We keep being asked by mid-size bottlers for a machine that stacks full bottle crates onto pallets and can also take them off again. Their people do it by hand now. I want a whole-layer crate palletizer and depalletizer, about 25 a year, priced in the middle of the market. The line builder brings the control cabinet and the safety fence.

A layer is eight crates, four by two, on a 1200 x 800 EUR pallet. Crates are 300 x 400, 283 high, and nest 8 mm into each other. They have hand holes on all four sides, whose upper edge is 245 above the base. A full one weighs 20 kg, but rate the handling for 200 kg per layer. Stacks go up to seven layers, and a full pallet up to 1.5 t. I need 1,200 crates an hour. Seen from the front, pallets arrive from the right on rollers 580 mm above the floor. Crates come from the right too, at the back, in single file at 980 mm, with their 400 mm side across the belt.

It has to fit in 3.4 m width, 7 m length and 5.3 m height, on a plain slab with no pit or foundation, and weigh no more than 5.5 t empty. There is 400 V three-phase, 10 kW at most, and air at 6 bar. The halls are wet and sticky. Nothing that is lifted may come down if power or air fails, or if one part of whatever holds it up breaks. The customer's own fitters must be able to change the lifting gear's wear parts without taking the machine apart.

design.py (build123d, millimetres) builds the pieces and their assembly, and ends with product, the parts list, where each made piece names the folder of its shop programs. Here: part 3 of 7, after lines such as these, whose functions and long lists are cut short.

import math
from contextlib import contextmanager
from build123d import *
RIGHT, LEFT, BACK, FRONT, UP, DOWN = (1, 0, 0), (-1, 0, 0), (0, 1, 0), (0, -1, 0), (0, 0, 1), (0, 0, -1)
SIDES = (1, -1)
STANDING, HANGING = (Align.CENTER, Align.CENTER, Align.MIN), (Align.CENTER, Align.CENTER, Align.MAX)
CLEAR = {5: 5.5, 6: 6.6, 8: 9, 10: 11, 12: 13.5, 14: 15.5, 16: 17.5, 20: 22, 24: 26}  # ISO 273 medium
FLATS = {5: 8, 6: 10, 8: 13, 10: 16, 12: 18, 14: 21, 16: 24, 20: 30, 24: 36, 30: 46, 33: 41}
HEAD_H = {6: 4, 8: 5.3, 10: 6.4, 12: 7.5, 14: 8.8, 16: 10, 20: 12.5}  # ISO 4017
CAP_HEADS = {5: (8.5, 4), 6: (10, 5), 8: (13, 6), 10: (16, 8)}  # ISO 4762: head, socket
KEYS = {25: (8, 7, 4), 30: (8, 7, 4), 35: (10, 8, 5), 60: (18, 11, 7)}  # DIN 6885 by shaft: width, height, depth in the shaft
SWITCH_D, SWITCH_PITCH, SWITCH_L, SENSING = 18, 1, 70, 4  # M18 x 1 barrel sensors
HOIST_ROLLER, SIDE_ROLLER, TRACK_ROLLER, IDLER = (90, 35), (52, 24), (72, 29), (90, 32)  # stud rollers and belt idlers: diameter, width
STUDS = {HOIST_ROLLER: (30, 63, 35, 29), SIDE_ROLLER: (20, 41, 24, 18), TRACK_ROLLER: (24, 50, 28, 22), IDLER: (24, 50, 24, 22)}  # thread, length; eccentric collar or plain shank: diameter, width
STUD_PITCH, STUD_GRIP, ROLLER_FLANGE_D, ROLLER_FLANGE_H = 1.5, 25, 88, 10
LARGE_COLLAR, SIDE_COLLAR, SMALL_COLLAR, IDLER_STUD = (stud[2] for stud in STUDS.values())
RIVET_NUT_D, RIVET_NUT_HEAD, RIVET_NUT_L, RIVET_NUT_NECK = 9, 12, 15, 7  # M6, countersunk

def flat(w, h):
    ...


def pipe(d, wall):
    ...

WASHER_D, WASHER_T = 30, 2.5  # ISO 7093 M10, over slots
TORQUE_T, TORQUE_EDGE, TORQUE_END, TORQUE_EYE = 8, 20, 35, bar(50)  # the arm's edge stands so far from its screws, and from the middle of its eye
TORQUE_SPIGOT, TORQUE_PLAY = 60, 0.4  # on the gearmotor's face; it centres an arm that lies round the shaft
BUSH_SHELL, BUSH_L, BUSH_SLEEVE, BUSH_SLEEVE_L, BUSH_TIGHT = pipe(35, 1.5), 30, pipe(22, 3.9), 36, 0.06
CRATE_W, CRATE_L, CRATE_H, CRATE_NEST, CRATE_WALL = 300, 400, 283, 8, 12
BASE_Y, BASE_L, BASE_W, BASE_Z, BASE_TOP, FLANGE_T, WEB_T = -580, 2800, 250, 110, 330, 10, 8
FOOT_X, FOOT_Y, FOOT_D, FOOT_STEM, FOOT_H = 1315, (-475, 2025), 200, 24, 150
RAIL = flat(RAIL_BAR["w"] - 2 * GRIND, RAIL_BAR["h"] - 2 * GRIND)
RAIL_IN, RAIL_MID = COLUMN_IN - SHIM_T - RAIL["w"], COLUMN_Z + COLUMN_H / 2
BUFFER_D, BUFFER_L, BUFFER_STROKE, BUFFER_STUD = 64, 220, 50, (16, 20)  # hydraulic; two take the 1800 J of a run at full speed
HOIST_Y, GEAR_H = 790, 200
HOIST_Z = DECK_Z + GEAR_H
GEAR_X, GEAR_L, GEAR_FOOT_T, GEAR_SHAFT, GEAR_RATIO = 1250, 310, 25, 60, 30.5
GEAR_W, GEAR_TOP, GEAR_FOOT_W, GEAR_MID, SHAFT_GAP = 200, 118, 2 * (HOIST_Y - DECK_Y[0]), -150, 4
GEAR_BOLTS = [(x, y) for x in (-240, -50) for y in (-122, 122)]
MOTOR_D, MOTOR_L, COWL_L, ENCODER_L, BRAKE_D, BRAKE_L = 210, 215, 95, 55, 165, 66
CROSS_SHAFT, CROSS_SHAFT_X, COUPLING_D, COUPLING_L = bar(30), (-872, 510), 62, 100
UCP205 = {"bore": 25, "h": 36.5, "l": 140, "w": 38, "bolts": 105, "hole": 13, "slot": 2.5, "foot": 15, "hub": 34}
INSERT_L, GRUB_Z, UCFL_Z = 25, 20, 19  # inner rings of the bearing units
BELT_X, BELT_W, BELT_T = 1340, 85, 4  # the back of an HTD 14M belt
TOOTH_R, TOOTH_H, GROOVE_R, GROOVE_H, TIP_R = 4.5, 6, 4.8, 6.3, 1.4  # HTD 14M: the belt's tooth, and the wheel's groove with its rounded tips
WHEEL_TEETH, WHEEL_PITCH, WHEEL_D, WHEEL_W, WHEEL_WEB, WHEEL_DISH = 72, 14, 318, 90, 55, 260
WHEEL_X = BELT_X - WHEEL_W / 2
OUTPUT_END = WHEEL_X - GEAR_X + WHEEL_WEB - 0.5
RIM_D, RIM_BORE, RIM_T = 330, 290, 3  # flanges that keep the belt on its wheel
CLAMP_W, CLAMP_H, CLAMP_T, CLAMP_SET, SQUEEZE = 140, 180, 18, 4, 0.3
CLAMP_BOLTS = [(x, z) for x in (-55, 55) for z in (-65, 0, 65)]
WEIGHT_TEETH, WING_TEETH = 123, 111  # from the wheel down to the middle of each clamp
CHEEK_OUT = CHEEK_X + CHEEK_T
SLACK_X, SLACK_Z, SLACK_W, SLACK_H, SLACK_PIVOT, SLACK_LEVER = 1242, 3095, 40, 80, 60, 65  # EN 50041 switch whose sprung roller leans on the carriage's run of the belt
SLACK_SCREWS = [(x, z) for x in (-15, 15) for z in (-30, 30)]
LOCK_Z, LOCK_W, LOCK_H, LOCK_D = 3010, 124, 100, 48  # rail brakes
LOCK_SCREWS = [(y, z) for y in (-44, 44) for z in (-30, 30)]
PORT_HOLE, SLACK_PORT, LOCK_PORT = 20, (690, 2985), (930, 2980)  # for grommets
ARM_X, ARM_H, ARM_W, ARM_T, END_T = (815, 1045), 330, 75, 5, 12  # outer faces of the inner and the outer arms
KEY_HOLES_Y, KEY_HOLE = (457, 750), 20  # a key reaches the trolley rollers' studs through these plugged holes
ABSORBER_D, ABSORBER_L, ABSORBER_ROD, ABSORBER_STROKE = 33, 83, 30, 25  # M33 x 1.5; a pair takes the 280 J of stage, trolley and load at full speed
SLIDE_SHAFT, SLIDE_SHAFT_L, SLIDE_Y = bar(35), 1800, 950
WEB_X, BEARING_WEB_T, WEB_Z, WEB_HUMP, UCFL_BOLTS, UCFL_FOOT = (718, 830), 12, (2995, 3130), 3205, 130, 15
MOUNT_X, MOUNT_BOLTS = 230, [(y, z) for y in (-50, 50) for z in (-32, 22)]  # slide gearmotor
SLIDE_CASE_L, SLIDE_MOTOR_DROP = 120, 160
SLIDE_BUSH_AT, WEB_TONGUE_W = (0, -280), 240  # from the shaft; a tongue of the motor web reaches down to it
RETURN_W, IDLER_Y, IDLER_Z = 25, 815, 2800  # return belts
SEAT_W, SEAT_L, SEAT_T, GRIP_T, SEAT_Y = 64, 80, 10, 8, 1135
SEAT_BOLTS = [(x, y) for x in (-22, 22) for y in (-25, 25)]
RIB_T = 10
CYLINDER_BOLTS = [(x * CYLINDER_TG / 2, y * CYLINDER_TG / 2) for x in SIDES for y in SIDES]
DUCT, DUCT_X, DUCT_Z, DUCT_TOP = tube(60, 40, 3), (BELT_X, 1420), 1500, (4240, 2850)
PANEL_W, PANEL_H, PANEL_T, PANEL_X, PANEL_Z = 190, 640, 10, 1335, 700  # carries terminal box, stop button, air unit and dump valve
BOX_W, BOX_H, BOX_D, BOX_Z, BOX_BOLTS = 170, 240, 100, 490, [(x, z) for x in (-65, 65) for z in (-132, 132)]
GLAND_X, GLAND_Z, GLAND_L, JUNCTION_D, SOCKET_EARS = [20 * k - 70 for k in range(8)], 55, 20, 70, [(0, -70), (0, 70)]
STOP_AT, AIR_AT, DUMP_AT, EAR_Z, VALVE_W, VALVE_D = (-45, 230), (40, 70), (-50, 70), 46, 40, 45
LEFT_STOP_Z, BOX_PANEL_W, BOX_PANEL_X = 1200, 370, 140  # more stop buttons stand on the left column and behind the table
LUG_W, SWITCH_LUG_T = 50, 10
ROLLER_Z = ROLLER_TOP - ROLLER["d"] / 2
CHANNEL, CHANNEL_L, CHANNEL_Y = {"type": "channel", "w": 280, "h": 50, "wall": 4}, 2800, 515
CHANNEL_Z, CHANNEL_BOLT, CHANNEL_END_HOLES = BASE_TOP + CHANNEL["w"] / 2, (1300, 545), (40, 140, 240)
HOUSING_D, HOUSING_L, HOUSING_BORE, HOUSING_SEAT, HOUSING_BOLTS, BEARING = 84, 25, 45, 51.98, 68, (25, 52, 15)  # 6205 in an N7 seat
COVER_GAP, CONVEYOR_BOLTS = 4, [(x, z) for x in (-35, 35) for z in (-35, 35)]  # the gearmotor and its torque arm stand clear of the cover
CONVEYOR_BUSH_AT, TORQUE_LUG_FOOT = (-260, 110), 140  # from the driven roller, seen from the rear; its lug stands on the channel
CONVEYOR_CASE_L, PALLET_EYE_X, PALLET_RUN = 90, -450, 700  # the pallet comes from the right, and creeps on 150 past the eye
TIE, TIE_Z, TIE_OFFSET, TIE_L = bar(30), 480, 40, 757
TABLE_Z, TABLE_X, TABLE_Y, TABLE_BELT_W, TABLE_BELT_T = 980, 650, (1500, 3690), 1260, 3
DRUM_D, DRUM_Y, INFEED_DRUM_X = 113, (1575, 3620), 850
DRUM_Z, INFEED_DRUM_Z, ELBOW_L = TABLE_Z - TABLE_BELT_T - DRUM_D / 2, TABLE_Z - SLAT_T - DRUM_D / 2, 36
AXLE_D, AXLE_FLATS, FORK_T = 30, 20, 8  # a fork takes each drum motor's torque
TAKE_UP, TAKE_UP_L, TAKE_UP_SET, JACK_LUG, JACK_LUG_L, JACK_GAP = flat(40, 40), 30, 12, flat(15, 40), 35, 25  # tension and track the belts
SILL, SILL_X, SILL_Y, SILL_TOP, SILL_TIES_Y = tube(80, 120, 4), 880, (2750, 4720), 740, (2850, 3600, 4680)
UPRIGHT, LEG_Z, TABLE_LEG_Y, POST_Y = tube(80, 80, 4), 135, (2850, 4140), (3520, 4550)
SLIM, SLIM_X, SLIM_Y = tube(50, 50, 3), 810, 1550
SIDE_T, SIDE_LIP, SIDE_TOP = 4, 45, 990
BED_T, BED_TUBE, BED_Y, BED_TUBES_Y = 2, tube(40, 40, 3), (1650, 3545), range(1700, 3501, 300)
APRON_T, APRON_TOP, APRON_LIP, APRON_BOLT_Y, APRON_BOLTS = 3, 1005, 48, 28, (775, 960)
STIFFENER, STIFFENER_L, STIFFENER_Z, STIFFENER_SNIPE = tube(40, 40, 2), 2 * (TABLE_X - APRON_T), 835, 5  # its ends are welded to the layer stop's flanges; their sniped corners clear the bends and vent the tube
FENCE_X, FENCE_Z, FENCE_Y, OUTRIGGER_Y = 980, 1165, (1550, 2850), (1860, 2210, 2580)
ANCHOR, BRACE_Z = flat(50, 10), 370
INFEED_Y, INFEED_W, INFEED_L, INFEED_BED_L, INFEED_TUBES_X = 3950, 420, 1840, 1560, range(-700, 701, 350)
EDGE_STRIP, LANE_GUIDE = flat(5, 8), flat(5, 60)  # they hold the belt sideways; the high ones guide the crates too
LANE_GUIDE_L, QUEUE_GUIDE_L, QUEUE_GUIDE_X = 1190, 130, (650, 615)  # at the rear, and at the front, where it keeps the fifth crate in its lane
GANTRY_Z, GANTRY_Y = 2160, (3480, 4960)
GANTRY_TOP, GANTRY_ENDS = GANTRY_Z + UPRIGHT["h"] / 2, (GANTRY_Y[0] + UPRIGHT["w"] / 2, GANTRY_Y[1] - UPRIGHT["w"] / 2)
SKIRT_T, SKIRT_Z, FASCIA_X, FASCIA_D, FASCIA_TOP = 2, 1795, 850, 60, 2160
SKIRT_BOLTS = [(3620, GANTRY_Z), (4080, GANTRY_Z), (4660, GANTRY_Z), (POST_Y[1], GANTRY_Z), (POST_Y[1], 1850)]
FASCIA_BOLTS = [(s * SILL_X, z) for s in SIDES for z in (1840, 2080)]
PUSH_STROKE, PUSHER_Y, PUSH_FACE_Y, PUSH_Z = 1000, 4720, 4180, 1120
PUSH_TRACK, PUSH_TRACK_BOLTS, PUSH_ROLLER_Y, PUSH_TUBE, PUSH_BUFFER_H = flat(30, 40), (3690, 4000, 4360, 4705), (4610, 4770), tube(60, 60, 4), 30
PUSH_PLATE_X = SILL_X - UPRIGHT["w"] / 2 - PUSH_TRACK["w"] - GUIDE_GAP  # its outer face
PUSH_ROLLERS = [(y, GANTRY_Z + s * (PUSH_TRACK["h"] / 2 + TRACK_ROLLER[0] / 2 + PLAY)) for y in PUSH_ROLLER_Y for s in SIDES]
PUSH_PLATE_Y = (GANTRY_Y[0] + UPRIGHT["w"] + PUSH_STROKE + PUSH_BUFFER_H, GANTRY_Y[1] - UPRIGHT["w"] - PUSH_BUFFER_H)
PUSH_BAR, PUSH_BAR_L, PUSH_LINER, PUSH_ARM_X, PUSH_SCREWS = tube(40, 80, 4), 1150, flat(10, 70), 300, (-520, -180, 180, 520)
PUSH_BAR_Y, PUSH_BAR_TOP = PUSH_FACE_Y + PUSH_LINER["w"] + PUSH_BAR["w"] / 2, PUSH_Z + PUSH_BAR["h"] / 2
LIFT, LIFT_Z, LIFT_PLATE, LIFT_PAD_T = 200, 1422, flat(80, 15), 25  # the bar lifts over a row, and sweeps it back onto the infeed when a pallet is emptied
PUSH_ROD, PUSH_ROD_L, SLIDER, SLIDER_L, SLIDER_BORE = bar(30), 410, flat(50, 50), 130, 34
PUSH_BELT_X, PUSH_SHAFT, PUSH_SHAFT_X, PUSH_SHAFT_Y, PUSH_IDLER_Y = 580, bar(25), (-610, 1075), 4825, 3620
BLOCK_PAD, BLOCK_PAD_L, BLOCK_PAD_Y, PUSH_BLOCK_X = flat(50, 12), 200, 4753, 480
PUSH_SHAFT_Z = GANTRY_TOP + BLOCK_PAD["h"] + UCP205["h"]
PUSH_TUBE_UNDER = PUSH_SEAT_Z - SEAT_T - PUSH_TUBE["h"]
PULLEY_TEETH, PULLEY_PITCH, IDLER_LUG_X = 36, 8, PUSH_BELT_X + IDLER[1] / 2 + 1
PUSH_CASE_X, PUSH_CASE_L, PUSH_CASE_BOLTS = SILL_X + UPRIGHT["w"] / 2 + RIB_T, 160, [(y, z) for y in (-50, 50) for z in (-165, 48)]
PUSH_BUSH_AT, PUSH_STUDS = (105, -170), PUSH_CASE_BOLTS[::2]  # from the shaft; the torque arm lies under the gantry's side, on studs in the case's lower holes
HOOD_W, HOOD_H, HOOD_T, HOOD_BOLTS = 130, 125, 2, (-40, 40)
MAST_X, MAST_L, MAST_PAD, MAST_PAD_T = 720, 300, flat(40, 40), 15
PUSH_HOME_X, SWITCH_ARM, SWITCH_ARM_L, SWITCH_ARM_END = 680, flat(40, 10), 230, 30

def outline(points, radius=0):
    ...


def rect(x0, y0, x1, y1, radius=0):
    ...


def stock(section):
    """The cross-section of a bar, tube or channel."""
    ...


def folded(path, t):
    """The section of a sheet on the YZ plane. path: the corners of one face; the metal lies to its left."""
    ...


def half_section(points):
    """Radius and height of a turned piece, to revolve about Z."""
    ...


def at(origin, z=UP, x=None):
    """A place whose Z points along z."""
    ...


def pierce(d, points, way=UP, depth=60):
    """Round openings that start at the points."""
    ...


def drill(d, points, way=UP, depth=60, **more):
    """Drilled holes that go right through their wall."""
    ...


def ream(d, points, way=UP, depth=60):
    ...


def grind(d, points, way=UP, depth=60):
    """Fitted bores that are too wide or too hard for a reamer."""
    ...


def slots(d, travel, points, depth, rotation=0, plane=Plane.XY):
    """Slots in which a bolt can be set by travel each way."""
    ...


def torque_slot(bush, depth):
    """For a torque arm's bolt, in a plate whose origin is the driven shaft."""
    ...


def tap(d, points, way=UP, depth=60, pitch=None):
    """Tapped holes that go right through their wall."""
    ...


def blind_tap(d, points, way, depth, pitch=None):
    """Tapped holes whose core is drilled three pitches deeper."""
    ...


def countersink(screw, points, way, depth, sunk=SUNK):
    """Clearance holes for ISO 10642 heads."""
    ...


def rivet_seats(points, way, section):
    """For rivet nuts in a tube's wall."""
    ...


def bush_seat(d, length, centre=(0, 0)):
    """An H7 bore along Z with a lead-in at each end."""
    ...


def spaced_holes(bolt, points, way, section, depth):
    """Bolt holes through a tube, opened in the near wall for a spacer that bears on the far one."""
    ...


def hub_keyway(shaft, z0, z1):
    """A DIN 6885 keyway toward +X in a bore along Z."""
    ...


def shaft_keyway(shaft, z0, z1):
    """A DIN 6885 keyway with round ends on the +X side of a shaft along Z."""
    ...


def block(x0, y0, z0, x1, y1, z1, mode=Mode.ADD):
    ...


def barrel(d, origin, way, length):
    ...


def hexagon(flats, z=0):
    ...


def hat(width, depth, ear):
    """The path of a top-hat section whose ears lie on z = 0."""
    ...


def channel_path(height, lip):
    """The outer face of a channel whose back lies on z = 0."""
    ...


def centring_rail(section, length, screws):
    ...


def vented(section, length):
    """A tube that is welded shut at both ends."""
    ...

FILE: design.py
def make_table_leg():
    with BuildPart() as leg:
        extrude(stock(UPRIGHT), amount=SILL_TOP - SILL["h"] - LEG_Z)
        spaced_holes(10, [(-UPRIGHT["w"] / 2, 0, BRACE_Z - LEG_Z)], RIGHT, UPRIGHT, UPRIGHT["w"])
    return leg.part


def make_table_brace():
    with BuildPart() as brace:
        length = 2 * SILL_X - UPRIGHT["w"]
        extrude(stock(TIE), amount=length)
        blind_tap(10, [(0, 0, 0)], UP, 25)
        blind_tap(10, [(0, 0, length)], DOWN, 25)
    return brace.part


def make_slim_leg():
    return vented(SLIM, SILL_TOP - SLIM["h"] - LEG_Z)


def make_slim_tie():
    with BuildPart() as tie:
        extrude(stock(SLIM), amount=2 * SLIM_X + SLIM["w"])
    return tie.part


def make_table_anchor():
    with BuildPart() as anchor:
        reach = CHANNEL_BOLT[0] - SLIM_X - SLIM["w"] / 2
        extrude(stock(ANCHOR), amount=reach + 25)
        drill(CLEAR[10], [(0, ANCHOR["h"] / 2, reach)], FRONT, ANCHOR["h"])
    return anchor.part


TABLE_SIDE_PATH = channel_path(SIDE_TOP - SILL_TOP, SIDE_LIP)
INFEED_SIDE_PATH = channel_path(TABLE_Z - 4 - SILL_TOP, SIDE_LIP - 5)


def table_side(hand):
    """X runs to the front on the left side (hand -1) and to the rear on the right."""
    with BuildPart() as side:
        mid_y, mid_z = sum(TABLE_Y) / 2, (SIDE_TOP + SILL_TOP) / 2
        extrude(folded(TABLE_SIDE_PATH, SIDE_T), amount=(TABLE_Y[1] - TABLE_Y[0]) / 2, both=True)
        slots(CLEAR[12], TAKE_UP_SET, [(hand * (DRUM_Y[0] - mid_y), DRUM_Z - mid_z)], SIDE_T)
        pierce(CLEAR[12], [(hand * (DRUM_Y[1] - mid_y), DRUM_Z - mid_z)], UP, SIDE_T)
        pierce(CLEAR[6], [(hand * (TABLE_Y[0] + APRON_BOLT_Y - mid_y), z - mid_z) for z in APRON_BOLTS], UP, SIDE_T)
        if hand > 0:
            pierce(PORT_HOLE, [(DRUM_Y[1] - mid_y, DRUM_Z - ELBOW_L - mid_z)], UP, SIDE_T)  # the drum motor's cable
    return side.part


def make_right_table_side():
    return table_side(1)


def make_left_table_side():
    return table_side(-1)


def infeed_side(hand):
    """X runs toward the drum motor on the rear side (hand 1) and away from it on the front."""
    with BuildPart() as side:
        z = INFEED_DRUM_Z - (TABLE_Z - 4 + SILL_TOP) / 2
        extrude(folded(INFEED_SIDE_PATH, SIDE_T), amount=INFEED_L / 2, both=True)
        slots(CLEAR[12], TAKE_UP_SET, [(-hand * INFEED_DRUM_X, z)], SIDE_T)
        pierce(CLEAR[12], [(hand * INFEED_DRUM_X, z)], UP, SIDE_T)
        if hand > 0:
            pierce(PORT_HOLE, [(INFEED_DRUM_X, z - ELBOW_L)], UP, SIDE_T)  # the drum motor's cable
    return side.part


def make_rear_infeed_side():
    return infeed_side(1)


def make_front_infeed_side():
    return infeed_side(-1)

def make_torque_fork():
    with BuildPart() as fork:
        half, floor = AXLE_FLATS / 2 + 0.15, -AXLE_D / 2 - 0.5
        extrude(outline([(-35, -40), (35, -40), (35, 15), (half, 15), (half, floor), (-half, floor), (-half, 15), (-35, 15)], 1), amount=FORK_T)
    return fork.part


def make_tension_block():
    with BuildPart() as part:
        extrude(stock(TAKE_UP), amount=TAKE_UP_L)
        drill(CLEAR[12], [(0, 0)], depth=TAKE_UP_L)
    return part.part


def make_jack_lug():
    with BuildPart() as lug:
        extrude(stock(JACK_LUG), amount=JACK_LUG_L)
        tap(10, [(JACK_LUG["w"] / 2, 0, TAKE_UP_L / 2)], LEFT, JACK_LUG["w"])
    return lug.part


def make_table_bed_tube():
    return vented(BED_TUBE, 2 * TABLE_X)


def make_infeed_bed_tube():
    return vented(BED_TUBE, INFEED_W)


def make_table_bed():
    with BuildPart() as bed:
        extrude(rect(-TABLE_BELT_W / 2 - 5, 0, TABLE_BELT_W / 2 + 5, BED_Y[1] - BED_Y[0], 5), amount=BED_T)
    return bed.part


def make_infeed_bed():
    with BuildPart() as bed:
        extrude(rect(-INFEED_BED_L / 2, -CRATE_L / 2, INFEED_BED_L / 2, CRATE_L / 2, 5), amount=BED_T)
    return bed.part


def strip(section, length):
    with BuildPart() as part:
        extrude(stock(section), amount=length)
    return part.part


def make_edge_strip():
    return strip(EDGE_STRIP, INFEED_BED_L / 2 + QUEUE_GUIDE_X[1])


def make_lane_guide():
    return strip(LANE_GUIDE, LANE_GUIDE_L)


def make_queue_guide():
    return strip(LANE_GUIDE, QUEUE_GUIDE_L)


APRON_PATH = channel_path(2 * TABLE_X, APRON_LIP)


def make_layer_stop():
    with BuildPart() as apron:
        extrude(folded(APRON_PATH, APRON_T), amount=APRON_TOP - SILL_TOP - 5, dir=RIGHT)
        for s in SIDES:
            pierce(CLEAR[6], [(z - SILL_TOP - 5, s * TABLE_X, APRON_BOLT_Y + APRON_T) for z in APRON_BOLTS], (0, -s, 0), APRON_T)
    return apron.part


def make_stop_stiffener():
    with BuildPart() as stiffener:
        extrude(stock(STIFFENER), amount=STIFFENER_L)
        front = -STIFFENER["w"] / 2
        for end, s in zip((0, STIFFENER_L), SIDES):
            snipe = outline([(front, end), (front + STIFFENER_SNIPE, end), (front, end + s * STIFFENER_SNIPE)])
            extrude(Plane.XZ * snipe, amount=STIFFENER["h"], both=True, mode=Mode.SUBTRACT)
    return stiffener.part


def make_row_stop():
    with BuildPart() as stop:
        y = INFEED_W / 2
        half = [(y, 10), (y + 10, 0), (y + 38, 0), (y + 38, 45)]
        extrude(outline(half + [(-a, b) for a, b in half[::-1]]), amount=RIB_T)
    return stop.part


def make_outrigger():
    with BuildPart() as outrigger:
        x, top = FENCE_X - TABLE_X - SIDE_T, FENCE_Z - SLIM["h"] / 2 - DRUM_Z
        extrude(outline([(0, -90), (x - 60, -40), (x + 20, 40), (x + 20, top), (x - 20, top), (x - 20, 70), (x - 70, 25), (0, 25)]), amount=RIB_T)
    return outrigger.part


def make_table_fence():
    with BuildPart() as fence:
        extrude(stock(SLIM), amount=FENCE_Y[1] - FENCE_Y[0])
    return fence.part


def gantry_post(holes, way):
    with BuildPart() as post:
        extrude(stock(UPRIGHT), amount=GANTRY_Z - UPRIGHT["h"] / 2 - SILL_TOP)
        rivet_seats(holes, way, UPRIGHT)
    return post.part


def make_front_post():
    return gantry_post([(0, -UPRIGHT["h"] / 2, z - SILL_TOP) for x, z in FASCIA_BOLTS if x > 0], BACK)


def make_rear_post():
    return gantry_post([(-UPRIGHT["w"] / 2, 0, z - SILL_TOP) for y, z in SKIRT_BOLTS if z < GANTRY_Z], RIGHT)


def make_gantry_side():
    with BuildPart() as side:
        extrude(stock(UPRIGHT), amount=GANTRY_Y[1] - GANTRY_Y[0])
        rivet_seats([(-UPRIGHT["w"] / 2, 0, y - GANTRY_Y[0]) for y, z in SKIRT_BOLTS if z == GANTRY_Z], RIGHT, UPRIGHT)
        spaced_holes(16, [(-UPRIGHT["w"] / 2, 0, y - GANTRY_Y[0]) for y in PUSH_TRACK_BOLTS], RIGHT, UPRIGHT, UPRIGHT["w"])
        tips = [(0, UPRIGHT["h"] / 2, PUSH_SHAFT_Y - GANTRY_Y[0] + s * UCP205["bolts"] / 2) for s in SIDES]
        drill(CLEAR[12], tips, FRONT, UPRIGHT["wall"])  # clear the outer pillow block's bolts; in the left side they lie underneath and drain it
    return side.part


def make_gantry_front():
    return vented(UPRIGHT, 2 * SILL_X - UPRIGHT["w"])


def make_gantry_rear():
    with BuildPart() as end:
        mid = SILL_X - UPRIGHT["w"] / 2
        extrude(stock(UPRIGHT), amount=2 * mid)
        rivet_seats([(0, UPRIGHT["h"] / 2, mid + s * PUSH_BELT_X + x) for s in SIDES for x in HOOD_BOLTS], FRONT, UPRIGHT)
    return end.part


def make_mast_pad():
    with BuildPart() as pad:
        extrude(stock(MAST_PAD), amount=MAST_PAD_T)
        tap(12, [(0, 0)], depth=MAST_PAD_T)
    return pad.part


def make_gantry_skirt():
    with BuildPart() as skirt:
        y0, y1, notch, low = UPRIGHT["w"] + 10, GANTRY_Y[1] - GANTRY_Y[0] - UPRIGHT["w"] - 10, PUSH_SHAFT_Y - GANTRY_Y[0] - 85, SKIRT_Z - GANTRY_Z
        extrude(outline([(y0, low), (y1, low), (y1, -115), (notch, -115), (notch, 25), (y0, 25)], 5), amount=SKIRT_T)
        pierce(CLEAR[6], [(y - GANTRY_Y[0], z - GANTRY_Z) for y, z in SKIRT_BOLTS])
        pierce(34, [(y - GANTRY_Y[0], 0) for y in PUSH_TRACK_BOLTS])  # for the heads of the track's bolts
    return skirt.part


FASCIA_PATH = hat(2 * FASCIA_X, FASCIA_D, 50)


def make_gantry_fascia():
    with BuildPart() as fascia:
        extrude(folded(FASCIA_PATH, SKIRT_T), amount=FASCIA_TOP - SKIRT_Z, dir=RIGHT)
        pierce(CLEAR[6], [(z - SKIRT_Z, x) for x, z in FASCIA_BOLTS], UP, SKIRT_T)
    return fascia.part


def make_idler_lug():
    with BuildPart() as lug:
        y, z = PUSH_IDLER_Y - GANTRY_Y[0], PUSH_SHAFT_Z - GANTRY_TOP
        extrude(outline([(12, 0), (y + 38, 0), (y + 38, z + 38), (y - 50, z + 38), (12, 25)]), amount=STUD_GRIP)
        ream(IDLER_STUD, [(y, z)], depth=STUD_GRIP)
    return lug.part


def make_block_pad():
    with BuildPart() as pad:
        extrude(stock(BLOCK_PAD), amount=BLOCK_PAD_L)
        tap(10, [(0, BLOCK_PAD["h"] / 2, PUSH_SHAFT_Y - BLOCK_PAD_Y + s * UCP205["bolts"] / 2) for s in SIDES], FRONT, BLOCK_PAD["h"])
    return pad.part


def make_pusher_mount():
    """It hangs under the gantry's side and takes the torque arm's bolt. Its origin is the pusher shaft."""
    with BuildPart() as mount:
        y, z = PUSH_BUSH_AT
        extrude(rect(y - LUG_W / 2, z - TORQUE_END, y + LUG_W / 2, GANTRY_TOP - UPRIGHT["h"] - PUSH_SHAFT_Z, 2), amount=RIB_T)
        torque_slot(PUSH_BUSH_AT, RIB_T)
    return mount.part


def make_switch_arm():
    with BuildPart() as arm:
        extrude(stock(SWITCH_ARM), amount=SWITCH_ARM_L)
        tap(SWITCH_D, [(0, SWITCH_ARM["h"] / 2, SWITCH_ARM_END)], FRONT, SWITCH_ARM["h"], pitch=SWITCH_PITCH)
    return arm.part


def make_box_panel():
    with BuildPart() as panel:
        extrude(rect(-BOX_PANEL_W / 2, -BOX_H / 2 - 30, BOX_PANEL_W / 2, BOX_H / 2 + 30, 5), amount=PANEL_T)
        tap(6, BOX_BOLTS + [(s * BOX_PANEL_X, e * EAR_Z) for s in SIDES for e in SIDES], depth=PANEL_T)
    return panel.part


HOOD_PATH = [(-190, HOOD_H - 22), (-190, HOOD_H), (-28, HOOD_H), (-28, 0), (20, 0)]


def make_pulley_hood():
    with BuildPart() as hood:
        extrude(folded(HOOD_PATH, HOOD_T), amount=HOOD_W / 2, both=True)
        pierce(CLEAR[6], [(x, 0) for x in HOOD_BOLTS], UP, HOOD_T)
    return hood.part


def make_pusher_shaft():
    with BuildPart() as shaft:
        length = PUSH_SHAFT_X[1] - PUSH_SHAFT_X[0]
        extrude(stock(PUSH_SHAFT), amount=length)
        shaft_keyway(PUSH_SHAFT["d"], -10, length + 10)
    return shaft.part


def make_pusher_track():
    with BuildPart() as track:
        start = GANTRY_Y[0] + UPRIGHT["w"]
        extrude(stock(PUSH_TRACK), amount=GANTRY_Y[1] - UPRIGHT["w"] - start)
        tap(16, [(-PUSH_TRACK["w"] / 2, 0, y - start) for y in PUSH_TRACK_BOLTS], RIGHT, PUSH_TRACK["w"])
    return track.part


def make_pusher_plate():
    """Its origin lies level with the track, at the cross tube."""
    with BuildPart() as plate:
        front, rear = (y - PUSHER_Y for y in PUSH_PLATE_Y)
        first, last, top = PUSH_ROLLER_Y[0] - PUSHER_Y - 32, PUSH_ROLLER_Y[1] - PUSHER_Y + 32, PUSH_ROLLERS[0][1] - GANTRY_Z + 32
        half = [(rear, 25), (last, 35), (last, top), (first, top), (first, 35), (front, 25)]
        extrude(outline(half + [(y, -z) for y, z in half[::-1]]), amount=STUD_GRIP)
        grind(SMALL_COLLAR, [(y - PUSHER_Y, z - GANTRY_Z) for y, z in PUSH_ROLLERS], depth=STUD_GRIP)
        for y, way in ((front, RIGHT), (rear, LEFT)):
            blind_tap(8, [(y, 0, STUD_GRIP / 2)], way, 26)
    return plate.part


def make_pusher_rod():
    with BuildPart() as rod:
        extrude(stock(PUSH_ROD), amount=PUSH_ROD_L)
        blind_tap(10, [(0, 0, 0)], UP, 25)
    return rod.part


def make_pusher_slider():
    with BuildPart() as slider:
        extrude(stock(SLIDER), amount=SLIDER_L)
        bush_seat(SLIDER_BORE, SLIDER_L)
    return slider.part


def make_pusher_tube():
    return vented(PUSH_TUBE, 2 * (PUSH_PLATE_X - STUD_GRIP))


def make_pusher_arm():
    """Its origin lies under the middle of the pusher's cross tube, which it forks round."""
    with BuildPart() as arm:
        y, z, half = PUSH_BAR_Y + SLIDER["h"] / 2 - PUSHER_Y, LIFT_Z - PUSH_TUBE_UNDER, PUSH_TUBE["w"] / 2 + 0.2
        fork = [(55, -40), (55, 50), (half, 50), (half, 0), (-half, 0), (-half, 50), (-55, 50)]
        extrude(outline([*fork, (-100, -120), (-100, z + 190), (-170, z + SLIDER_L - 10), (y, z + SLIDER_L - 10), (y, z + 10), (-70, z + 10), (10, z + 90)]), amount=RIB_T)
    return arm.part


def make_lift_plate():
    with BuildPart() as plate:
        half = PUSH_ARM_X - SLIDER["w"] / 2
        extrude(outline([(-half, -20), (-50, -LIFT_PLATE["w"] / 2), (50, -LIFT_PLATE["w"] / 2), (half, -20), (half, 20), (50, LIFT_PLATE["w"] / 2), (-50, LIFT_PLATE["w"] / 2), (-half, 20)]), amount=LIFT_PLATE["h"])
        drill(42, [(0, 0)], depth=LIFT_PLATE["h"])  # 1 mm round the ISO 15552 collar and screws: the cylinder is set to the rods
        drill(10, CYLINDER_BOLTS, depth=LIFT_PLATE["h"])
    return plate.part


def make_lift_pad():
    with BuildPart() as pad:
        extrude(stock(flat(PUSH_BAR["w"], PUSH_BAR["w"])), amount=LIFT_PAD_T)
        tap(16, [(0, 0)], depth=LIFT_PAD_T, pitch=1.5)  # ISO 15552 rod thread
    return pad.part


def make_push_bar():
    with BuildPart() as part:
        extrude(stock(PUSH_BAR), amount=PUSH_BAR_L)
        for s in SIDES:
            rivet_seats([(-s * PUSH_BAR["w"] / 2, 0, PUSH_BAR_L / 2 + x) for x in PUSH_SCREWS], (s, 0, 0), PUSH_BAR)
        spaced_holes(10, [(0, -PUSH_BAR["h"] / 2, PUSH_BAR_L / 2 + s * PUSH_ARM_X) for s in SIDES], BACK, PUSH_BAR, PUSH_BAR["h"])
    return part.part


def make_push_liner():
    return centring_rail(PUSH_LINER, PUSH_BAR_L, PUSH_SCREWS)


# ================================================================ torque arms; the origin of each plate is the driven shaft
def arm_plate(corners, bush):
    extrude(outline(corners, TORQUE_EDGE), amount=TORQUE_T)
    pierce(TORQUE_EYE["d"] + TORQUE_PLAY, [bush])


def make_slide_torque_arm():
    with BuildPart() as arm:
        (_, low), (y, high) = MOUNT_BOLTS[-2:]
        half = [(TORQUE_END, SLIDE_BUSH_AT[1] - TORQUE_END), (y + TORQUE_EDGE, low - TORQUE_EDGE), (y + TORQUE_EDGE, high + TORQUE_EDGE)]
        arm_plate(half + [(-a, b) for a, b in half[::-1]], SLIDE_BUSH_AT)
        pierce(TORQUE_SPIGOT + TORQUE_PLAY, [(0, 0)])
        pierce(CLEAR[10], MOUNT_BOLTS)
    return arm.part


def make_pallet_torque_arm():
    with BuildPart() as arm:
        (x, z), half, end = CONVEYOR_BUSH_AT, CONVEYOR_BOLTS[-1][0] + TORQUE_EDGE, TORQUE_END
        arm_plate([(-half, -half), (half, -half), (half, half), (x + end, z + end), (x - end, z + end), (x - end, z - end)], CONVEYOR_BUSH_AT)
        pierce(TORQUE_SPIGOT + TORQUE_PLAY, [(0, 0)])
        countersink(8, [(*p, 0) for p in CONVEYOR_BOLTS], UP, TORQUE_T)
    return arm.part


def make_pusher_torque_arm():
    with BuildPart() as arm:
        (y0, z0), (y, z), edge, end = PUSH_STUDS[0], PUSH_BUSH_AT, TORQUE_EDGE, TORQUE_END
        arm_plate([(y0 - edge, z0 + edge), (y0 - edge, z0 - edge), (y, z - end), (y + end, z - end), (y + end, z + end), (y, z + end)], PUSH_BUSH_AT)
        pierce(CLEAR[10], PUSH_STUDS)
    return arm.part


def make_torque_eye():
    with BuildPart() as eye:
        extrude(stock(TORQUE_EYE), amount=BUSH_L)
        bush_seat(BUSH_SHELL["d"], BUSH_L)
    return eye.part


def make_torque_lug():
    with BuildPart() as lug:
        (x, z), foot = CONVEYOR_BUSH_AT, BASE_TOP + CHANNEL["w"] - ROLLER_Z
        half = [(TORQUE_LUG_FOOT / 2, foot), (LUG_W / 2, z + TORQUE_END)]
        extrude(outline([(x + a, b) for a, b in half] + [(x - a, b) for a, b in half[::-1]], 2), amount=RIB_T)
        torque_slot(CONVEYOR_BUSH_AT, RIB_T)
    return lug.part


# ================================================================ standard parts
def make_bolt(d, length):
    with BuildPart() as bolt:
        extrude(hexagon(FLATS[d]), amount=HEAD_H[d])
        Cylinder(d / 2, length, align=HANGING)
    return bolt.part


def make_cap_screw(d, length):
    with BuildPart() as screw:
        head, socket = CAP_HEADS[d]
        Cylinder(head / 2, d, align=STANDING)
        Cylinder(d / 2, length, align=HANGING)
        extrude(hexagon(socket, d), amount=-d / 2, mode=Mode.SUBTRACT)
    return screw.part


def make_flat_screw(d, length):
    with BuildPart() as screw:
        revolve(half_section([(0, 0), (1.12 * d, 0), (d / 2, -0.62 * d), (d / 2, -length), (0, -length)]), axis=Axis.Z)
        extrude(hexagon(CAP_HEADS[d][1] - 1), amount=-0.4 * d, mode=Mode.SUBTRACT)
    return screw.part


def make_set_screw(d, length):
    with BuildPart() as screw:
        Cylinder(d / 2, length, align=HANGING)
        extrude(hexagon(d / 2), amount=-0.4 * d, mode=Mode.SUBTRACT)
    return screw.part


def make_nut(d, height):
    with BuildPart() as nut:
        extrude(hexagon(FLATS[d]), amount=height)
        pierce(d, [(0, 0)])
    return nut.part


def make_washer(outside, bore):
    with BuildPart() as washer:
        Cylinder(outside / 2, WASHER_T, align=STANDING)
        pierce(bore, [(0, 0)])
    return washer.part


def make_threaded_rod(d, length):
    with BuildPart() as rod:
        Cylinder(d / 2, length, align=HANGING)
    return rod.part


def make_dowel(d, length):
    with BuildPart() as dowel:
        Cylinder(d / 2, length, align=STANDING)
        chamfer(dowel.edges().filter_by(GeomType.CIRCLE), d / 10)
    return dowel.part


def make_key(shaft, length):
    with BuildPart() as key:
        with BuildSketch():
            SlotOverall(length, KEYS[shaft][0])
        extrude(amount=KEYS[shaft][1])
    return key.part


def fitted_key(shaft, z0, z1):
    """The key that a bought shaft comes with."""
    w, h, sunk = KEYS[shaft]
    block(0, -w / 2, z0, shaft / 2 - sunk + h, w / 2, z1)


def lathe(*points, mode=Mode.ADD):
    revolve(half_section(points), axis=Axis.Z, mode=mode)


def make_rivet_nut():
    with BuildPart() as nut:
        r, head = RIVET_NUT_D / 2, RIVET_NUT_HEAD / 2
        lathe((3, -RIVET_NUT_L), (r, -RIVET_NUT_L), (r, r - head), (head, 0), (3.6, 0), (3.6, -RIVET_NUT_NECK), (3, -RIVET_NUT_NECK))
    return nut.part


def make_duct_grommet():
    with BuildPart() as grommet:
        w, h = DUCT["w"] - 2 * DUCT["wall"], DUCT["h"] - 2 * DUCT["wall"]
        extrude(rect(-DUCT["w"] / 2, -DUCT["h"] / 2, DUCT["w"] / 2, DUCT["h"] / 2, DUCT["r"]), amount=3)
        extrude(rect(-w / 2 - 0.2, -h / 2 - 0.2, w / 2 + 0.2, h / 2 + 0.2, 3), amount=-12)
        extrude(rect(1.5 - w / 2, 1.5 - h / 2, w / 2 - 1.5, h / 2 - 1.5, 2), amount=12, both=True, mode=Mode.SUBTRACT)
    return grommet.part


def make_grommet(wall):
    with BuildPart() as grommet:
        r = PORT_HOLE / 2 + 0.3
        lathe((4.2, 2), (r + 4, 2), (r + 4, 0), (r, 0), (r, -wall), (4.2, -wall))
    return grommet.part


def make_blanking_plug():
    with BuildPart() as plug:
        r = KEY_HOLE / 2
        lathe((0, 2), (r, 2), (r + 2, 1), (r + 2, 0), (r - 0.1, 0), (r - 0.1, -ARM_T), (r + 0.4, -ARM_T), (r - 0.5, -ARM_T - 3), (r - 1, -ARM_T - 3), (r - 1, 1), (0, 1))
    return plug.part


def make_levelling_foot():
    with BuildPart() as foot:
        r = FOOT_D / 2
        lathe((0, 0), (r, 0), (r, 10), (r - 12, 18), (24, 30), (FOOT_STEM / 2, 30), (FOOT_STEM / 2, FOOT_H), (0, FOOT_H))
        extrude(hexagon(30, 30), amount=15)
    return foot.part


def make_buffer(d, height, thread, stud):
    with BuildPart() as buffer:
        Cylinder(d / 2, height, align=STANDING)
        fillet(buffer.edges().sort_by(Axis.Z)[-1], d / 10)
        Cylinder(thread / 2, stud, align=HANGING)
    return buffer.part


def make_hoist_buffer():
    with BuildPart() as body:
        r, stud, top = BUFFER_D / 2, BUFFER_STUD[0] / 2, BUFFER_L - BUFFER_STROKE
        lathe((0, -BUFFER_STUD[1]), (stud, -BUFFER_STUD[1]), (stud, 0), (r, 0), (r, top), (r - 3.95, top), (r - 3.95, BUFFER_STROKE), (0, BUFFER_STROKE))
    return body.part


def make_hoist_plunger():
    with BuildPart() as plunger:
        barrel(BUFFER_D - 8, (0, 0, 2 * BUFFER_STROKE), UP, BUFFER_L - 2 * BUFFER_STROKE)
        fillet(plunger.edges().sort_by(Axis.Z)[-1], 4)
    return plunger.part


def make_slide_buffer():
    """Its nose lies at the origin, and its plunger points along Z."""
    with BuildPart() as body:
        Cylinder(ABSORBER_D / 2, ABSORBER_L, align=HANGING)
        pierce(10.1, [(0, 0)], DOWN, 2 * ABSORBER_STROKE + 5)
    return body.part


def make_slide_plunger():
    with BuildPart() as plunger:
        lathe((0, -ABSORBER_ROD), (5, -ABSORBER_ROD), (5, ABSORBER_STROKE), (12.5, ABSORBER_STROKE), (12.5, ABSORBER_ROD), (0, ABSORBER_ROD))
    return plunger.part


def make_bush(bore, outside, flange, t, length):
    with BuildPart() as bush:
        r, seat = bore / 2 + 0.03, outside / 2 + 0.03  # running clearance, and oversize in its seat
        lathe((r, t), (flange / 2, t), (flange / 2, 0), (seat, 0), (seat, t - length), (r, t - length))
    return bush.part


def make_torque_bush_shell():
    with BuildPart() as shell:
        extrude(stock(pipe(BUSH_SHELL["d"] + BUSH_TIGHT, BUSH_SHELL["wall"] + BUSH_TIGHT / 2)), amount=BUSH_L / 2, both=True)
    return shell.part


def make_torque_bush_rubber():
    with BuildPart() as rubber:
        d = BUSH_SHELL["d"] - 2 * BUSH_SHELL["wall"]
        extrude(stock(pipe(d, (d - BUSH_SLEEVE["d"]) / 2)), amount=BUSH_L / 2, both=True)
    return rubber.part


def make_torque_bush_sleeve():
    with BuildPart() as sleeve:
        extrude(stock(BUSH_SLEEVE), amount=BUSH_SLEEVE_L / 2, both=True)
    return sleeve.part


def make_inner_ring():
    with BuildPart() as ring:
        lathe((BEARING[0] / 2, 0), (16.8, 0), (16.8, BEARING[2]), (BEARING[0] / 2, BEARING[2]))
    return ring.part


def make_outer_ring():
    with BuildPart() as ring:
        lathe((16.85, 0), (BEARING[1] / 2, 0), (BEARING[1] / 2, BEARING[2]), (16.85, BEARING[2]))
    return ring.part


# ================================================================ rollers and bearing units
def stud_section(size, gap=0):
    """The part of a stud that its ring runs on."""
    r, top = STUDS[size][2] / 2 + gap, size[1] + 1.5
    return [(r + 6, 0), (r + 6, 3 + gap), (r + 2, 3 + gap), (r + 2, top - 3 - gap), (r + 6, top - 3 - gap), (r + 6, top)]


def make_roller_stud(size):
    """An eccentric collar stands 1 mm off the roller's axis, and is drawn on it."""
    with BuildPart() as stud:
        (d, length, collar, width), top = STUDS[size], size[1] + 1.5
        lathe((0, -length), (d / 2, -length), (d / 2, 0), *stud_section(size), (0, top))
        Cylinder(collar / 2 - 0.01, width, align=HANGING)
        for z in (top - 8, -length):
            extrude(hexagon(min(14, d / 2), z), amount=8, mode=Mode.SUBTRACT)
    return stud.part


def make_roller_ring(size):
    with BuildPart() as ring:
        r, top = size[0] / 2, size[1] + 1
        lathe((0, 1), (r - 1, 1), (r, 2), (r, top - 1), (r - 1, top), (0, top))
        if size == TRACK_ROLLER:  # its flange guides it sideways
            rim = ROLLER_FLANGE_D / 2
            lathe((0, 1), (rim, 1), (rim, ROLLER_FLANGE_H - 1), (r, ROLLER_FLANGE_H), (0, ROLLER_FLANGE_H))
        lathe((0, 0), *stud_section(size, 0.04), (0, top + 0.5), mode=Mode.SUBTRACT)
    return ring.part


def flanged_wheel(middle, half_width):
    """The rim of a 36-tooth HTD 8M pulley."""
    r = IDLER[0] / 2
    with Locations((0, 0, middle)):
        Cylinder(r, 2 * half_width)
        with PolarLocations(r - 0.8, PULLEY_TEETH):
            Cylinder(2.6, 2 * half_width, mode=Mode.SUBTRACT)
    for s in SIDES:
        barrel(2 * r + 7, (0, 0, middle + s * half_width), (0, 0, s), 1.5)


def make_idler_ring():
    with BuildPart() as ring:
        flanged_wheel(1 + IDLER[1] / 2, IDLER[1] / 2 - 1.5)
        lathe((0, 0), *stud_section(IDLER, 0.04), (0, IDLER[1] + 1.5), mode=Mode.SUBTRACT)
    return ring.part


def insert_section(bore, gap=0):
    """The inner ring of a bearing unit, with its long side toward +Z."""
    r = bore / 2
    return [(r + 6 + gap, -16), (r + 6 + gap, -5 - gap), (r + 10 + gap, -5 - gap), (r + 10 + gap, 5 + gap), (r + 6 + gap, 5 + gap), (r + 6 + gap, INSERT_L)]


def make_insert(bore):
    with BuildPart() as insert:
        lathe((bore / 2, -16), *insert_section(bore), (bore / 2, INSERT_L))
        pierce(6, [(0, bore / 2 + 6, GRUB_Z)], FRONT, 7)
    return insert.part


def make_pillow_block(size):
    with BuildPart() as housing:
        hub, h, foot = size["hub"], size["h"], size["foot"]
        block(-size["l"] / 2, -h, -size["w"] / 2, size["l"] / 2, foot - h, size["w"] / 2)
        fillet(housing.edges().filter_by(Axis.Y), 12)
        Cylinder(hub, 30)
        block(-hub, foot - h, -15, hub, 0, 15)
        barrel(8, (0, hub - 2, 0), BACK, 12)  # grease nipple
        lathe((0, -16), *insert_section(size["bore"], 0.05), (0, INSERT_L), mode=Mode.SUBTRACT)
        slots(size["hole"], size["slot"], [(s * size["bolts"] / 2, 0) for s in SIDES], foot, plane=Plane.XZ.offset(h - foot))
    return housing.part


def make_flange_unit():
    with BuildPart() as housing:
        with BuildSketch(Plane.XY.offset(-UCFL_Z)):
            with Locations((-UCFL_BOLTS / 2, 0), (UCFL_BOLTS / 2, 0)):
                Circle(16)
            Circle(45)
            make_hull()
        extrude(amount=UCFL_FOOT)
        barrel(88, (0, 0, -UCFL_Z), UP, 34)
        lathe((0, -UCFL_Z), (SLIDE_SHAFT["d"] / 2 + 6.05, -UCFL_Z), *insert_section(SLIDE_SHAFT["d"], 0.05)[1:], (0, INSERT_L), mode=Mode.SUBTRACT)
        pierce(16, [(s * UCFL_BOLTS / 2, 0, -UCFL_Z) for s in SIDES])
    return housing.part


# ================================================================ hoist drive; Z runs outward from the gear unit's output face, Y up
def finned(d, z, length, y=0):
    with BuildSketch(Plane.XY.offset(z), mode=Mode.PRIVATE) as shape:
        with Locations((0, y)):
            Circle(0.44 * d)
            with PolarLocations(0.45 * d, 20):
                Rectangle(0.1 * d, 5)
    extrude(shape.sketch, amount=length)


def output_section(gap=0):
    return [(0, GEAR_MID - gap), (35 + gap, GEAR_MID - gap), (35 + gap, -100 - gap), (45 + gap, -100 - gap), (45 + gap, gap - 80), (35 + gap, gap - 80), (35 + gap, WHEEL_X - GEAR_X)]


def input_section(end, gap=0):
    r = CROSS_SHAFT["d"] / 2 + gap
    return [(0, GEAR_MID - 0.1 + gap), (r, GEAR_MID - 0.1 + gap), (r, gap - 230), (r + 10, gap - 230), (r + 10, -250 - gap), (r, -250 - gap), (r, end), (0, end)]

def make_gear_case():
    with BuildPart() as case:
        block(-GEAR_W / 2, -GEAR_H, 35 - GEAR_L, GEAR_W / 2, GEAR_TOP, -5)
        fillet(case.edges().filter_by(Axis.Z).group_by(Axis.Y)[-1], 55)
        block(-GEAR_FOOT_W / 2, -GEAR_H, 25 - GEAR_L, GEAR_FOOT_W / 2, GEAR_FOOT_T - GEAR_H, -15)
        barrel(250, (0, 0, -GEAR_L), UP, 35)
        lathe((0, -5), (85, -5), (75, 30), (0, 30))
        for s in SIDES:  # pockets in the flanks
            extrude(Plane.YZ.offset(s * GEAR_W / 2) * rect(-140, -175, 0, -25, 12), amount=-s * 12, mode=Mode.SUBTRACT)
            for y in range(-122, -20, 24):  # cooling ribs
                block(s * (GEAR_W / 2 - 12), y, -175, s * (GEAR_W / 2 - 2), y + 8, -25)
        with Locations(at((0, GEAR_TOP + 26, -205), RIGHT)):  # lifting eye
            Torus(22, 7)
        barrel(20, (0, GEAR_TOP, -70), BACK, 12)  # breather
        lathe(*output_section(0.1), (0, WHEEL_X - GEAR_X), mode=Mode.SUBTRACT)
        lathe(*input_section(-GEAR_L, 0.1), mode=Mode.SUBTRACT)
        pierce(CLEAR[16], [(y, -GEAR_H, x) for x, y in GEAR_BOLTS], BACK, GEAR_FOOT_T)
    return case.part


def make_gear_output():
    with BuildPart() as output:
        z = WHEEL_X - GEAR_X
        lathe(*output_section(), (GEAR_SHAFT / 2, z), (GEAR_SHAFT / 2, OUTPUT_END - 1), (GEAR_SHAFT / 2 - 1, OUTPUT_END), (0, OUTPUT_END))
        fitted_key(GEAR_SHAFT, z + 5, OUTPUT_END - 5)
        pierce(20, [(0, 0, OUTPUT_END)], DOWN, 42)
    return output.part


def make_gear_input():
    with BuildPart() as shaft:
        end = -GEAR_X - CROSS_SHAFT_X[0] + SHAFT_GAP
        lathe(*input_section(end))
        fitted_key(CROSS_SHAFT["d"], end + 6, end + 38)
    return shaft.part


def make_input_cover():
    with BuildPart() as cover:
        lathe((15.1, -GEAR_L), (115, -GEAR_L), (115, -GEAR_L - 6), (45, -GEAR_L - 14), (15.1, -GEAR_L - 14))
    return cover.part


def make_hoist_stator():
    with BuildPart() as stator:
        z = -GEAR_L - MOTOR_L
        finned(MOTOR_D, z, MOTOR_L)
        for z0 in (z, -GEAR_L - 25):  # end shields
            barrel(MOTOR_D, (0, 0, z0), UP, 25)
        block(-45, 80, z + 10, 45, 118, z + 100)
        extrude(Plane.XZ.offset(-118) * rect(-55, z - 45, 55, z + 105, 12), amount=-34)  # terminal box
        for x, d in ((-22, 28), (25, 22)):
            barrel(d, (x, 135, z + 105), UP, 16)
        pierce(CROSS_SHAFT["d"] + 0.2, [(0, 0, z)], UP, MOTOR_L)
        pierce(111, [(0, 0, z + 34)], UP, MOTOR_L - 68)
    return stator.part


def make_hoist_rotor():
    with BuildPart() as rotor:
        end = CROSS_SHAFT_X[1] + SHAFT_GAP - GEAR_X
        lathe(*input_section(end))
        barrel(110, (0, 0, 35 - GEAR_L - MOTOR_L), UP, MOTOR_L - 70)
        fitted_key(CROSS_SHAFT["d"], end + 6, end + 38)
    return rotor.part


def make_hoist_brake():
    with BuildPart() as brake:
        extrude(Plane.XY.offset(-GEAR_L - MOTOR_L) * stock(pipe(BRAKE_D, (BRAKE_D - CROSS_SHAFT["d"]) / 2 - 0.1)), amount=-BRAKE_L)
    return brake.part


def make_motor_cowl():
    with BuildPart() as cowl:
        r, z = MOTOR_D / 2, -GEAR_L - MOTOR_L
        lathe((r, z), (r, z - 60), (r - 35, z - COWL_L), (16, z - COWL_L), (16, z - COWL_L + 2), (r - 36, z - COWL_L + 2), (r - 2, z - 59), (r - 2, z))
    return cowl.part


def make_hoist_encoder():
    with BuildPart() as encoder:
        z = -GEAR_L - MOTOR_L - COWL_L
        lathe((15.1, z), (62, z), (62, z - ENCODER_L + 10), (50, z - ENCODER_L), (15.1, z - ENCODER_L))
        barrel(18, (58, 0, z - 25), RIGHT, 22)  # M12 plug
    return encoder.part


def make_coupling():
    with BuildPart() as coupling:
        r, bore, z = COUPLING_D / 2, CROSS_SHAFT["d"] / 2, COUPLING_L / 2
        lathe((bore, -z), (r - 2, -z), (r, 2 - z), (r, -10), (r - 5, -8), (r - 5, 8), (r, 10), (r, z - 2), (r - 2, z), (bore, z))
        hub_keyway(CROSS_SHAFT["d"], -z, z)
        pierce(8, [(0, r, s * z / 2) for s in SIDES], FRONT, r)
    return coupling.part


def htd_rim():
    """The outline of the hoist wheel, with a groove on +X."""
    r, step = WHEEL_D / 2, 2 * math.pi / WHEEL_TEETH
    floor, tips = r - GROOVE_H + GROOVE_R, r - TIP_R
    angle = math.acos((floor ** 2 + tips ** 2 - (GROOVE_R + TIP_R) ** 2) / (2 * floor * tips))
    centre = Vector(tips * math.cos(angle), tips * math.sin(angle))
    flank, crest = centre + (Vector(floor, 0) - centre).normalized() * TIP_R, centre.normalized() * r
    corner = centre + ((flank + crest) / 2 - centre).normalized() * TIP_R

    def point(p, k, side=1):
        return Vector(p.X, side * p.Y).rotate(Axis.Z, math.degrees(k * step))

    with BuildSketch(mode=Mode.PRIVATE) as rim:
        with BuildLine():
            for k in range(WHEEL_TEETH):
                ThreePointArc(*[point(p, k, -1) for p in (crest, corner, flank)])
                ThreePointArc(point(flank, k, -1), point(Vector(r - GROOVE_H, 0), k), point(flank, k))
                ThreePointArc(*[point(p, k) for p in (flank, corner, crest)])
                ThreePointArc(point(crest, k), point(Vector(r, 0), k + 0.5), point(crest, k + 1, -1))
        make_face()
    return rim.sketch


def make_hoist_wheel():
    with BuildPart() as wheel:
        bore, dish = GEAR_SHAFT / 2, WHEEL_DISH / 2
        extrude(htd_rim(), amount=WHEEL_W)
        lathe((0, 0), (bore + 1, 0), (bore, 1), (bore, WHEEL_WEB - 1), (bore + 1, WHEEL_WEB), (dish, WHEEL_WEB), (dish + 10, WHEEL_W), (0, WHEEL_W), mode=Mode.SUBTRACT)
        lathe((60, 0), (dish + 10, 0), (dish, 20), (70, 20), mode=Mode.SUBTRACT)
        hub_keyway(GEAR_SHAFT, 0, WHEEL_WEB)
        for z in (-RIM_T, WHEEL_W):
            extrude(Plane.XY.offset(z) * stock(pipe(RIM_D, (RIM_D - RIM_BORE) / 2)), amount=RIM_T)
    return wheel.part


def make_hoist_belt():
    """Its teeth face the wheel. They are drawn in the two clamps and under the slack switch's roller only."""
    with BuildPart() as belt:
        r, half = WHEEL_D / 2, CLAMP_H // WHEEL_PITCH // 2
        felt = round((HOIST_Z - SLACK_Z - SLACK_PIVOT - SLACK_LEVER) / WHEEL_PITCH)
        with BuildSketch():
            Circle(r + BELT_T)
            Circle(r, mode=Mode.SUBTRACT)
            add(rect(-2 * r, -2 * r, 2 * r, 0), mode=Mode.SUBTRACT)
            for s, middle, more in ((-1, WING_TEETH, [felt - 1, felt, felt + 1]), (1, WEIGHT_TEETH, [])):
                add(rect(s * r, 0, s * (r + BELT_T), -(middle + half + 1.5) * WHEEL_PITCH))
                with Locations(*[(s * (r + TOOTH_R - TOOTH_H), -k * WHEEL_PITCH) for k in [*more, *range(middle - half, middle + half + 1)]]):
                    Circle(TOOTH_R)
        extrude(amount=BELT_W / 2, both=True)
    return belt.part


def clamping_plate(w, h, t, belt, d, holes):
    """The belt lies in a channel that is a little shallower than its back."""
    with BuildPart() as plate:
        extrude(rect(-w / 2, -h / 2, w / 2, h / 2, 3), amount=BELT_T + t)
        block(-belt / 2, -h, 0, belt / 2, h, BELT_T - SQUEEZE, Mode.SUBTRACT)
        pierce(d, holes)
    return plate.part


def make_belt_clamp():
    with BuildPart() as clamp:
        add(clamping_plate(CLAMP_W, CLAMP_H, CLAMP_T, BELT_W, 10, CLAMP_BOLTS))
        half = CLAMP_H // WHEEL_PITCH // 2
        pierce(2 * GROOVE_R, [(-BELT_W / 2, k * WHEEL_PITCH, BELT_T + GROOVE_H - GROOVE_R) for k in range(-half, half + 1)], RIGHT, BELT_W)
    return clamp.part


def make_clamp_plate():
    """Takes both ends of a belt, which its draw screw tensions. The sliding jaw is drawn in one with the plate, and the 8M teeth are left out."""
    with BuildPart() as plate:
        top = BELT_T + GRIP_T
        add(clamping_plate(SEAT_W, SEAT_L, GRIP_T, RETURN_W, CLEAR[6], SEAT_BOLTS))
        for s in SIDES:
            block(-10, s * 18, top, 10, s * 28, top + 16)
        barrel(8, (0, -32, top + 8), BACK, 60)
        barrel(13, (0, 28, top + 8), BACK, 6)
    return plate.part


def make_rail_brake():
    with BuildPart() as brake:
        extrude(rect(-LOCK_W / 2, -LOCK_H / 2, LOCK_W / 2, LOCK_H / 2, 6), amount=LOCK_D)
        block(-RAIL["h"] / 2 - 0.3, -LOCK_H, RAIL_IN - CHEEK_OUT - 1, RAIL["h"] / 2 + 0.3, LOCK_H, LOCK_D, Mode.SUBTRACT)
        pierce(10, LOCK_SCREWS, UP, 20)
    return brake.part


def make_slack_switch():
    with BuildPart() as switch:
        half = SLACK_W / 2
        extrude(rect(-half, -SLACK_H / 2, half, SLACK_H / 2, 3), amount=SLACK_W)
        block(-half, SLACK_H / 2 - 3, 4, half, SLACK_PIVOT + 16, SLACK_W - 4)  # head
        barrel(20, (0, -SLACK_H / 2, half), FRONT, GLAND_L)
        pierce(8.1, [(-half, SLACK_PIVOT, half)], RIGHT, SLACK_W)
        pierce(CLEAR[5], SLACK_SCREWS)
    return switch.part


def make_slack_lever():
    """Z runs along its shaft, from the switch toward the belt."""
    with BuildPart() as lever:
        barrel(8, (0, 0, -SLACK_W), UP, SLACK_W + 4)
        with BuildSketch(Plane.XY.offset(1)):
            with Locations((0, SLACK_LEVER / 2)):
                SlotCenterToCenter(SLACK_LEVER, 16, rotation=90)
        extrude(amount=6)
        barrel(SLACK_W - 2 * (BELT_T + TOOTH_H), (0, SLACK_LEVER, 7), UP, 70)
    return lever.part


# ================================================================ hollow-shaft gearmotors; Z runs from the mounting face along the driven shaft
def hollow_section(bore, length, gap=0):
    r, mid = bore / 2 + 8 + gap, length / 2
    return [(r, 0), (r, mid - 15 - gap), (r + 8, mid - 15 - gap), (r + 8, mid + 15 + gap), (r, mid + 15 + gap), (r, length)]


def make_hollow_shaft(bore, length, with_key):
    with BuildPart() as shaft:
        lathe((bore / 2, 0), *hollow_section(bore, length), (bore / 2, length))
        if with_key:
            w, _, sunk = KEYS[bore]
            block(bore / 2 - sunk + 0.1, -w / 2, 10, bore / 2 + 2, w / 2, length - 10)
        else:
            hub_keyway(bore, 0, length)
    return shaft.part


def bore_for_shaft(bore, length):
    lathe((0, 0), *hollow_section(bore, length, 0.1), (0, length), mode=Mode.SUBTRACT)


def motor(d, y, z, length):
    """A finned motor with its fan cowl."""
    finned(d, z, 0.65 * length, y)
    barrel(d, (0, y, z), UP, 20)
    with Locations((0, y, z + 0.65 * length)):
        Cylinder(d / 2, 0.3 * length, align=STANDING)
    with Locations((0, y, z + 0.95 * length)):
        Cone(d / 2, d / 2 - 15, 0.05 * length, align=STANDING)


def make_slide_gearmotor():
    with BuildPart() as unit:
        extrude(rect(-78, -SLIDE_MOTOR_DROP - 85, 78, 55, 25), amount=SLIDE_CASE_L)
        motor(160, -SLIDE_MOTOR_DROP, SLIDE_CASE_L, 360)
        block(-125, -SLIDE_MOTOR_DROP - 45, SLIDE_CASE_L + 40, -60, -SLIDE_MOTOR_DROP + 45, SLIDE_CASE_L + 160)  # terminal box
        extrude(stock(pipe(TORQUE_SPIGOT, 4)), amount=-TORQUE_T / 2)
        bore_for_shaft(SLIDE_SHAFT["d"], SLIDE_CASE_L)
        pierce(10, MOUNT_BOLTS, UP, 18)
    return unit.part


def make_pallet_gearmotor():
    with BuildPart() as unit:
        extrude(Plane.XY.offset(TORQUE_T) * rect(-65, -95, 65, 55, 20), amount=CONVEYOR_CASE_L - TORQUE_T)
        barrel(TORQUE_SPIGOT, (0, 0, 0), UP, TORQUE_T)
        block(-135, -85, 15, -60, -5, CONVEYOR_CASE_L)
        barrel(124, (-130, -45, 65), LEFT, 265)
        block(-300, -85, 120, -200, -5, CONVEYOR_CASE_L + 70)  # terminal box
        bore_for_shaft(BEARING[0], CONVEYOR_CASE_L)
        pierce(8, [(*p, TORQUE_T) for p in CONVEYOR_BOLTS], UP, 20)
    return unit.part


def make_pusher_gearmotor():
    with BuildPart() as unit:
        extrude(rect(-72, -235, 72, 64, 30), amount=PUSH_CASE_L)
        motor(135, -15, PUSH_CASE_L, 320)
        block(-45, -140, PUSH_CASE_L + 110, 45, -70, PUSH_CASE_L + 220)  # terminal box
        bore_for_shaft(PUSH_SHAFT["d"], PUSH_CASE_L - 10)
        pierce(10, PUSH_CASE_BOLTS, UP, 18)
    return unit.part
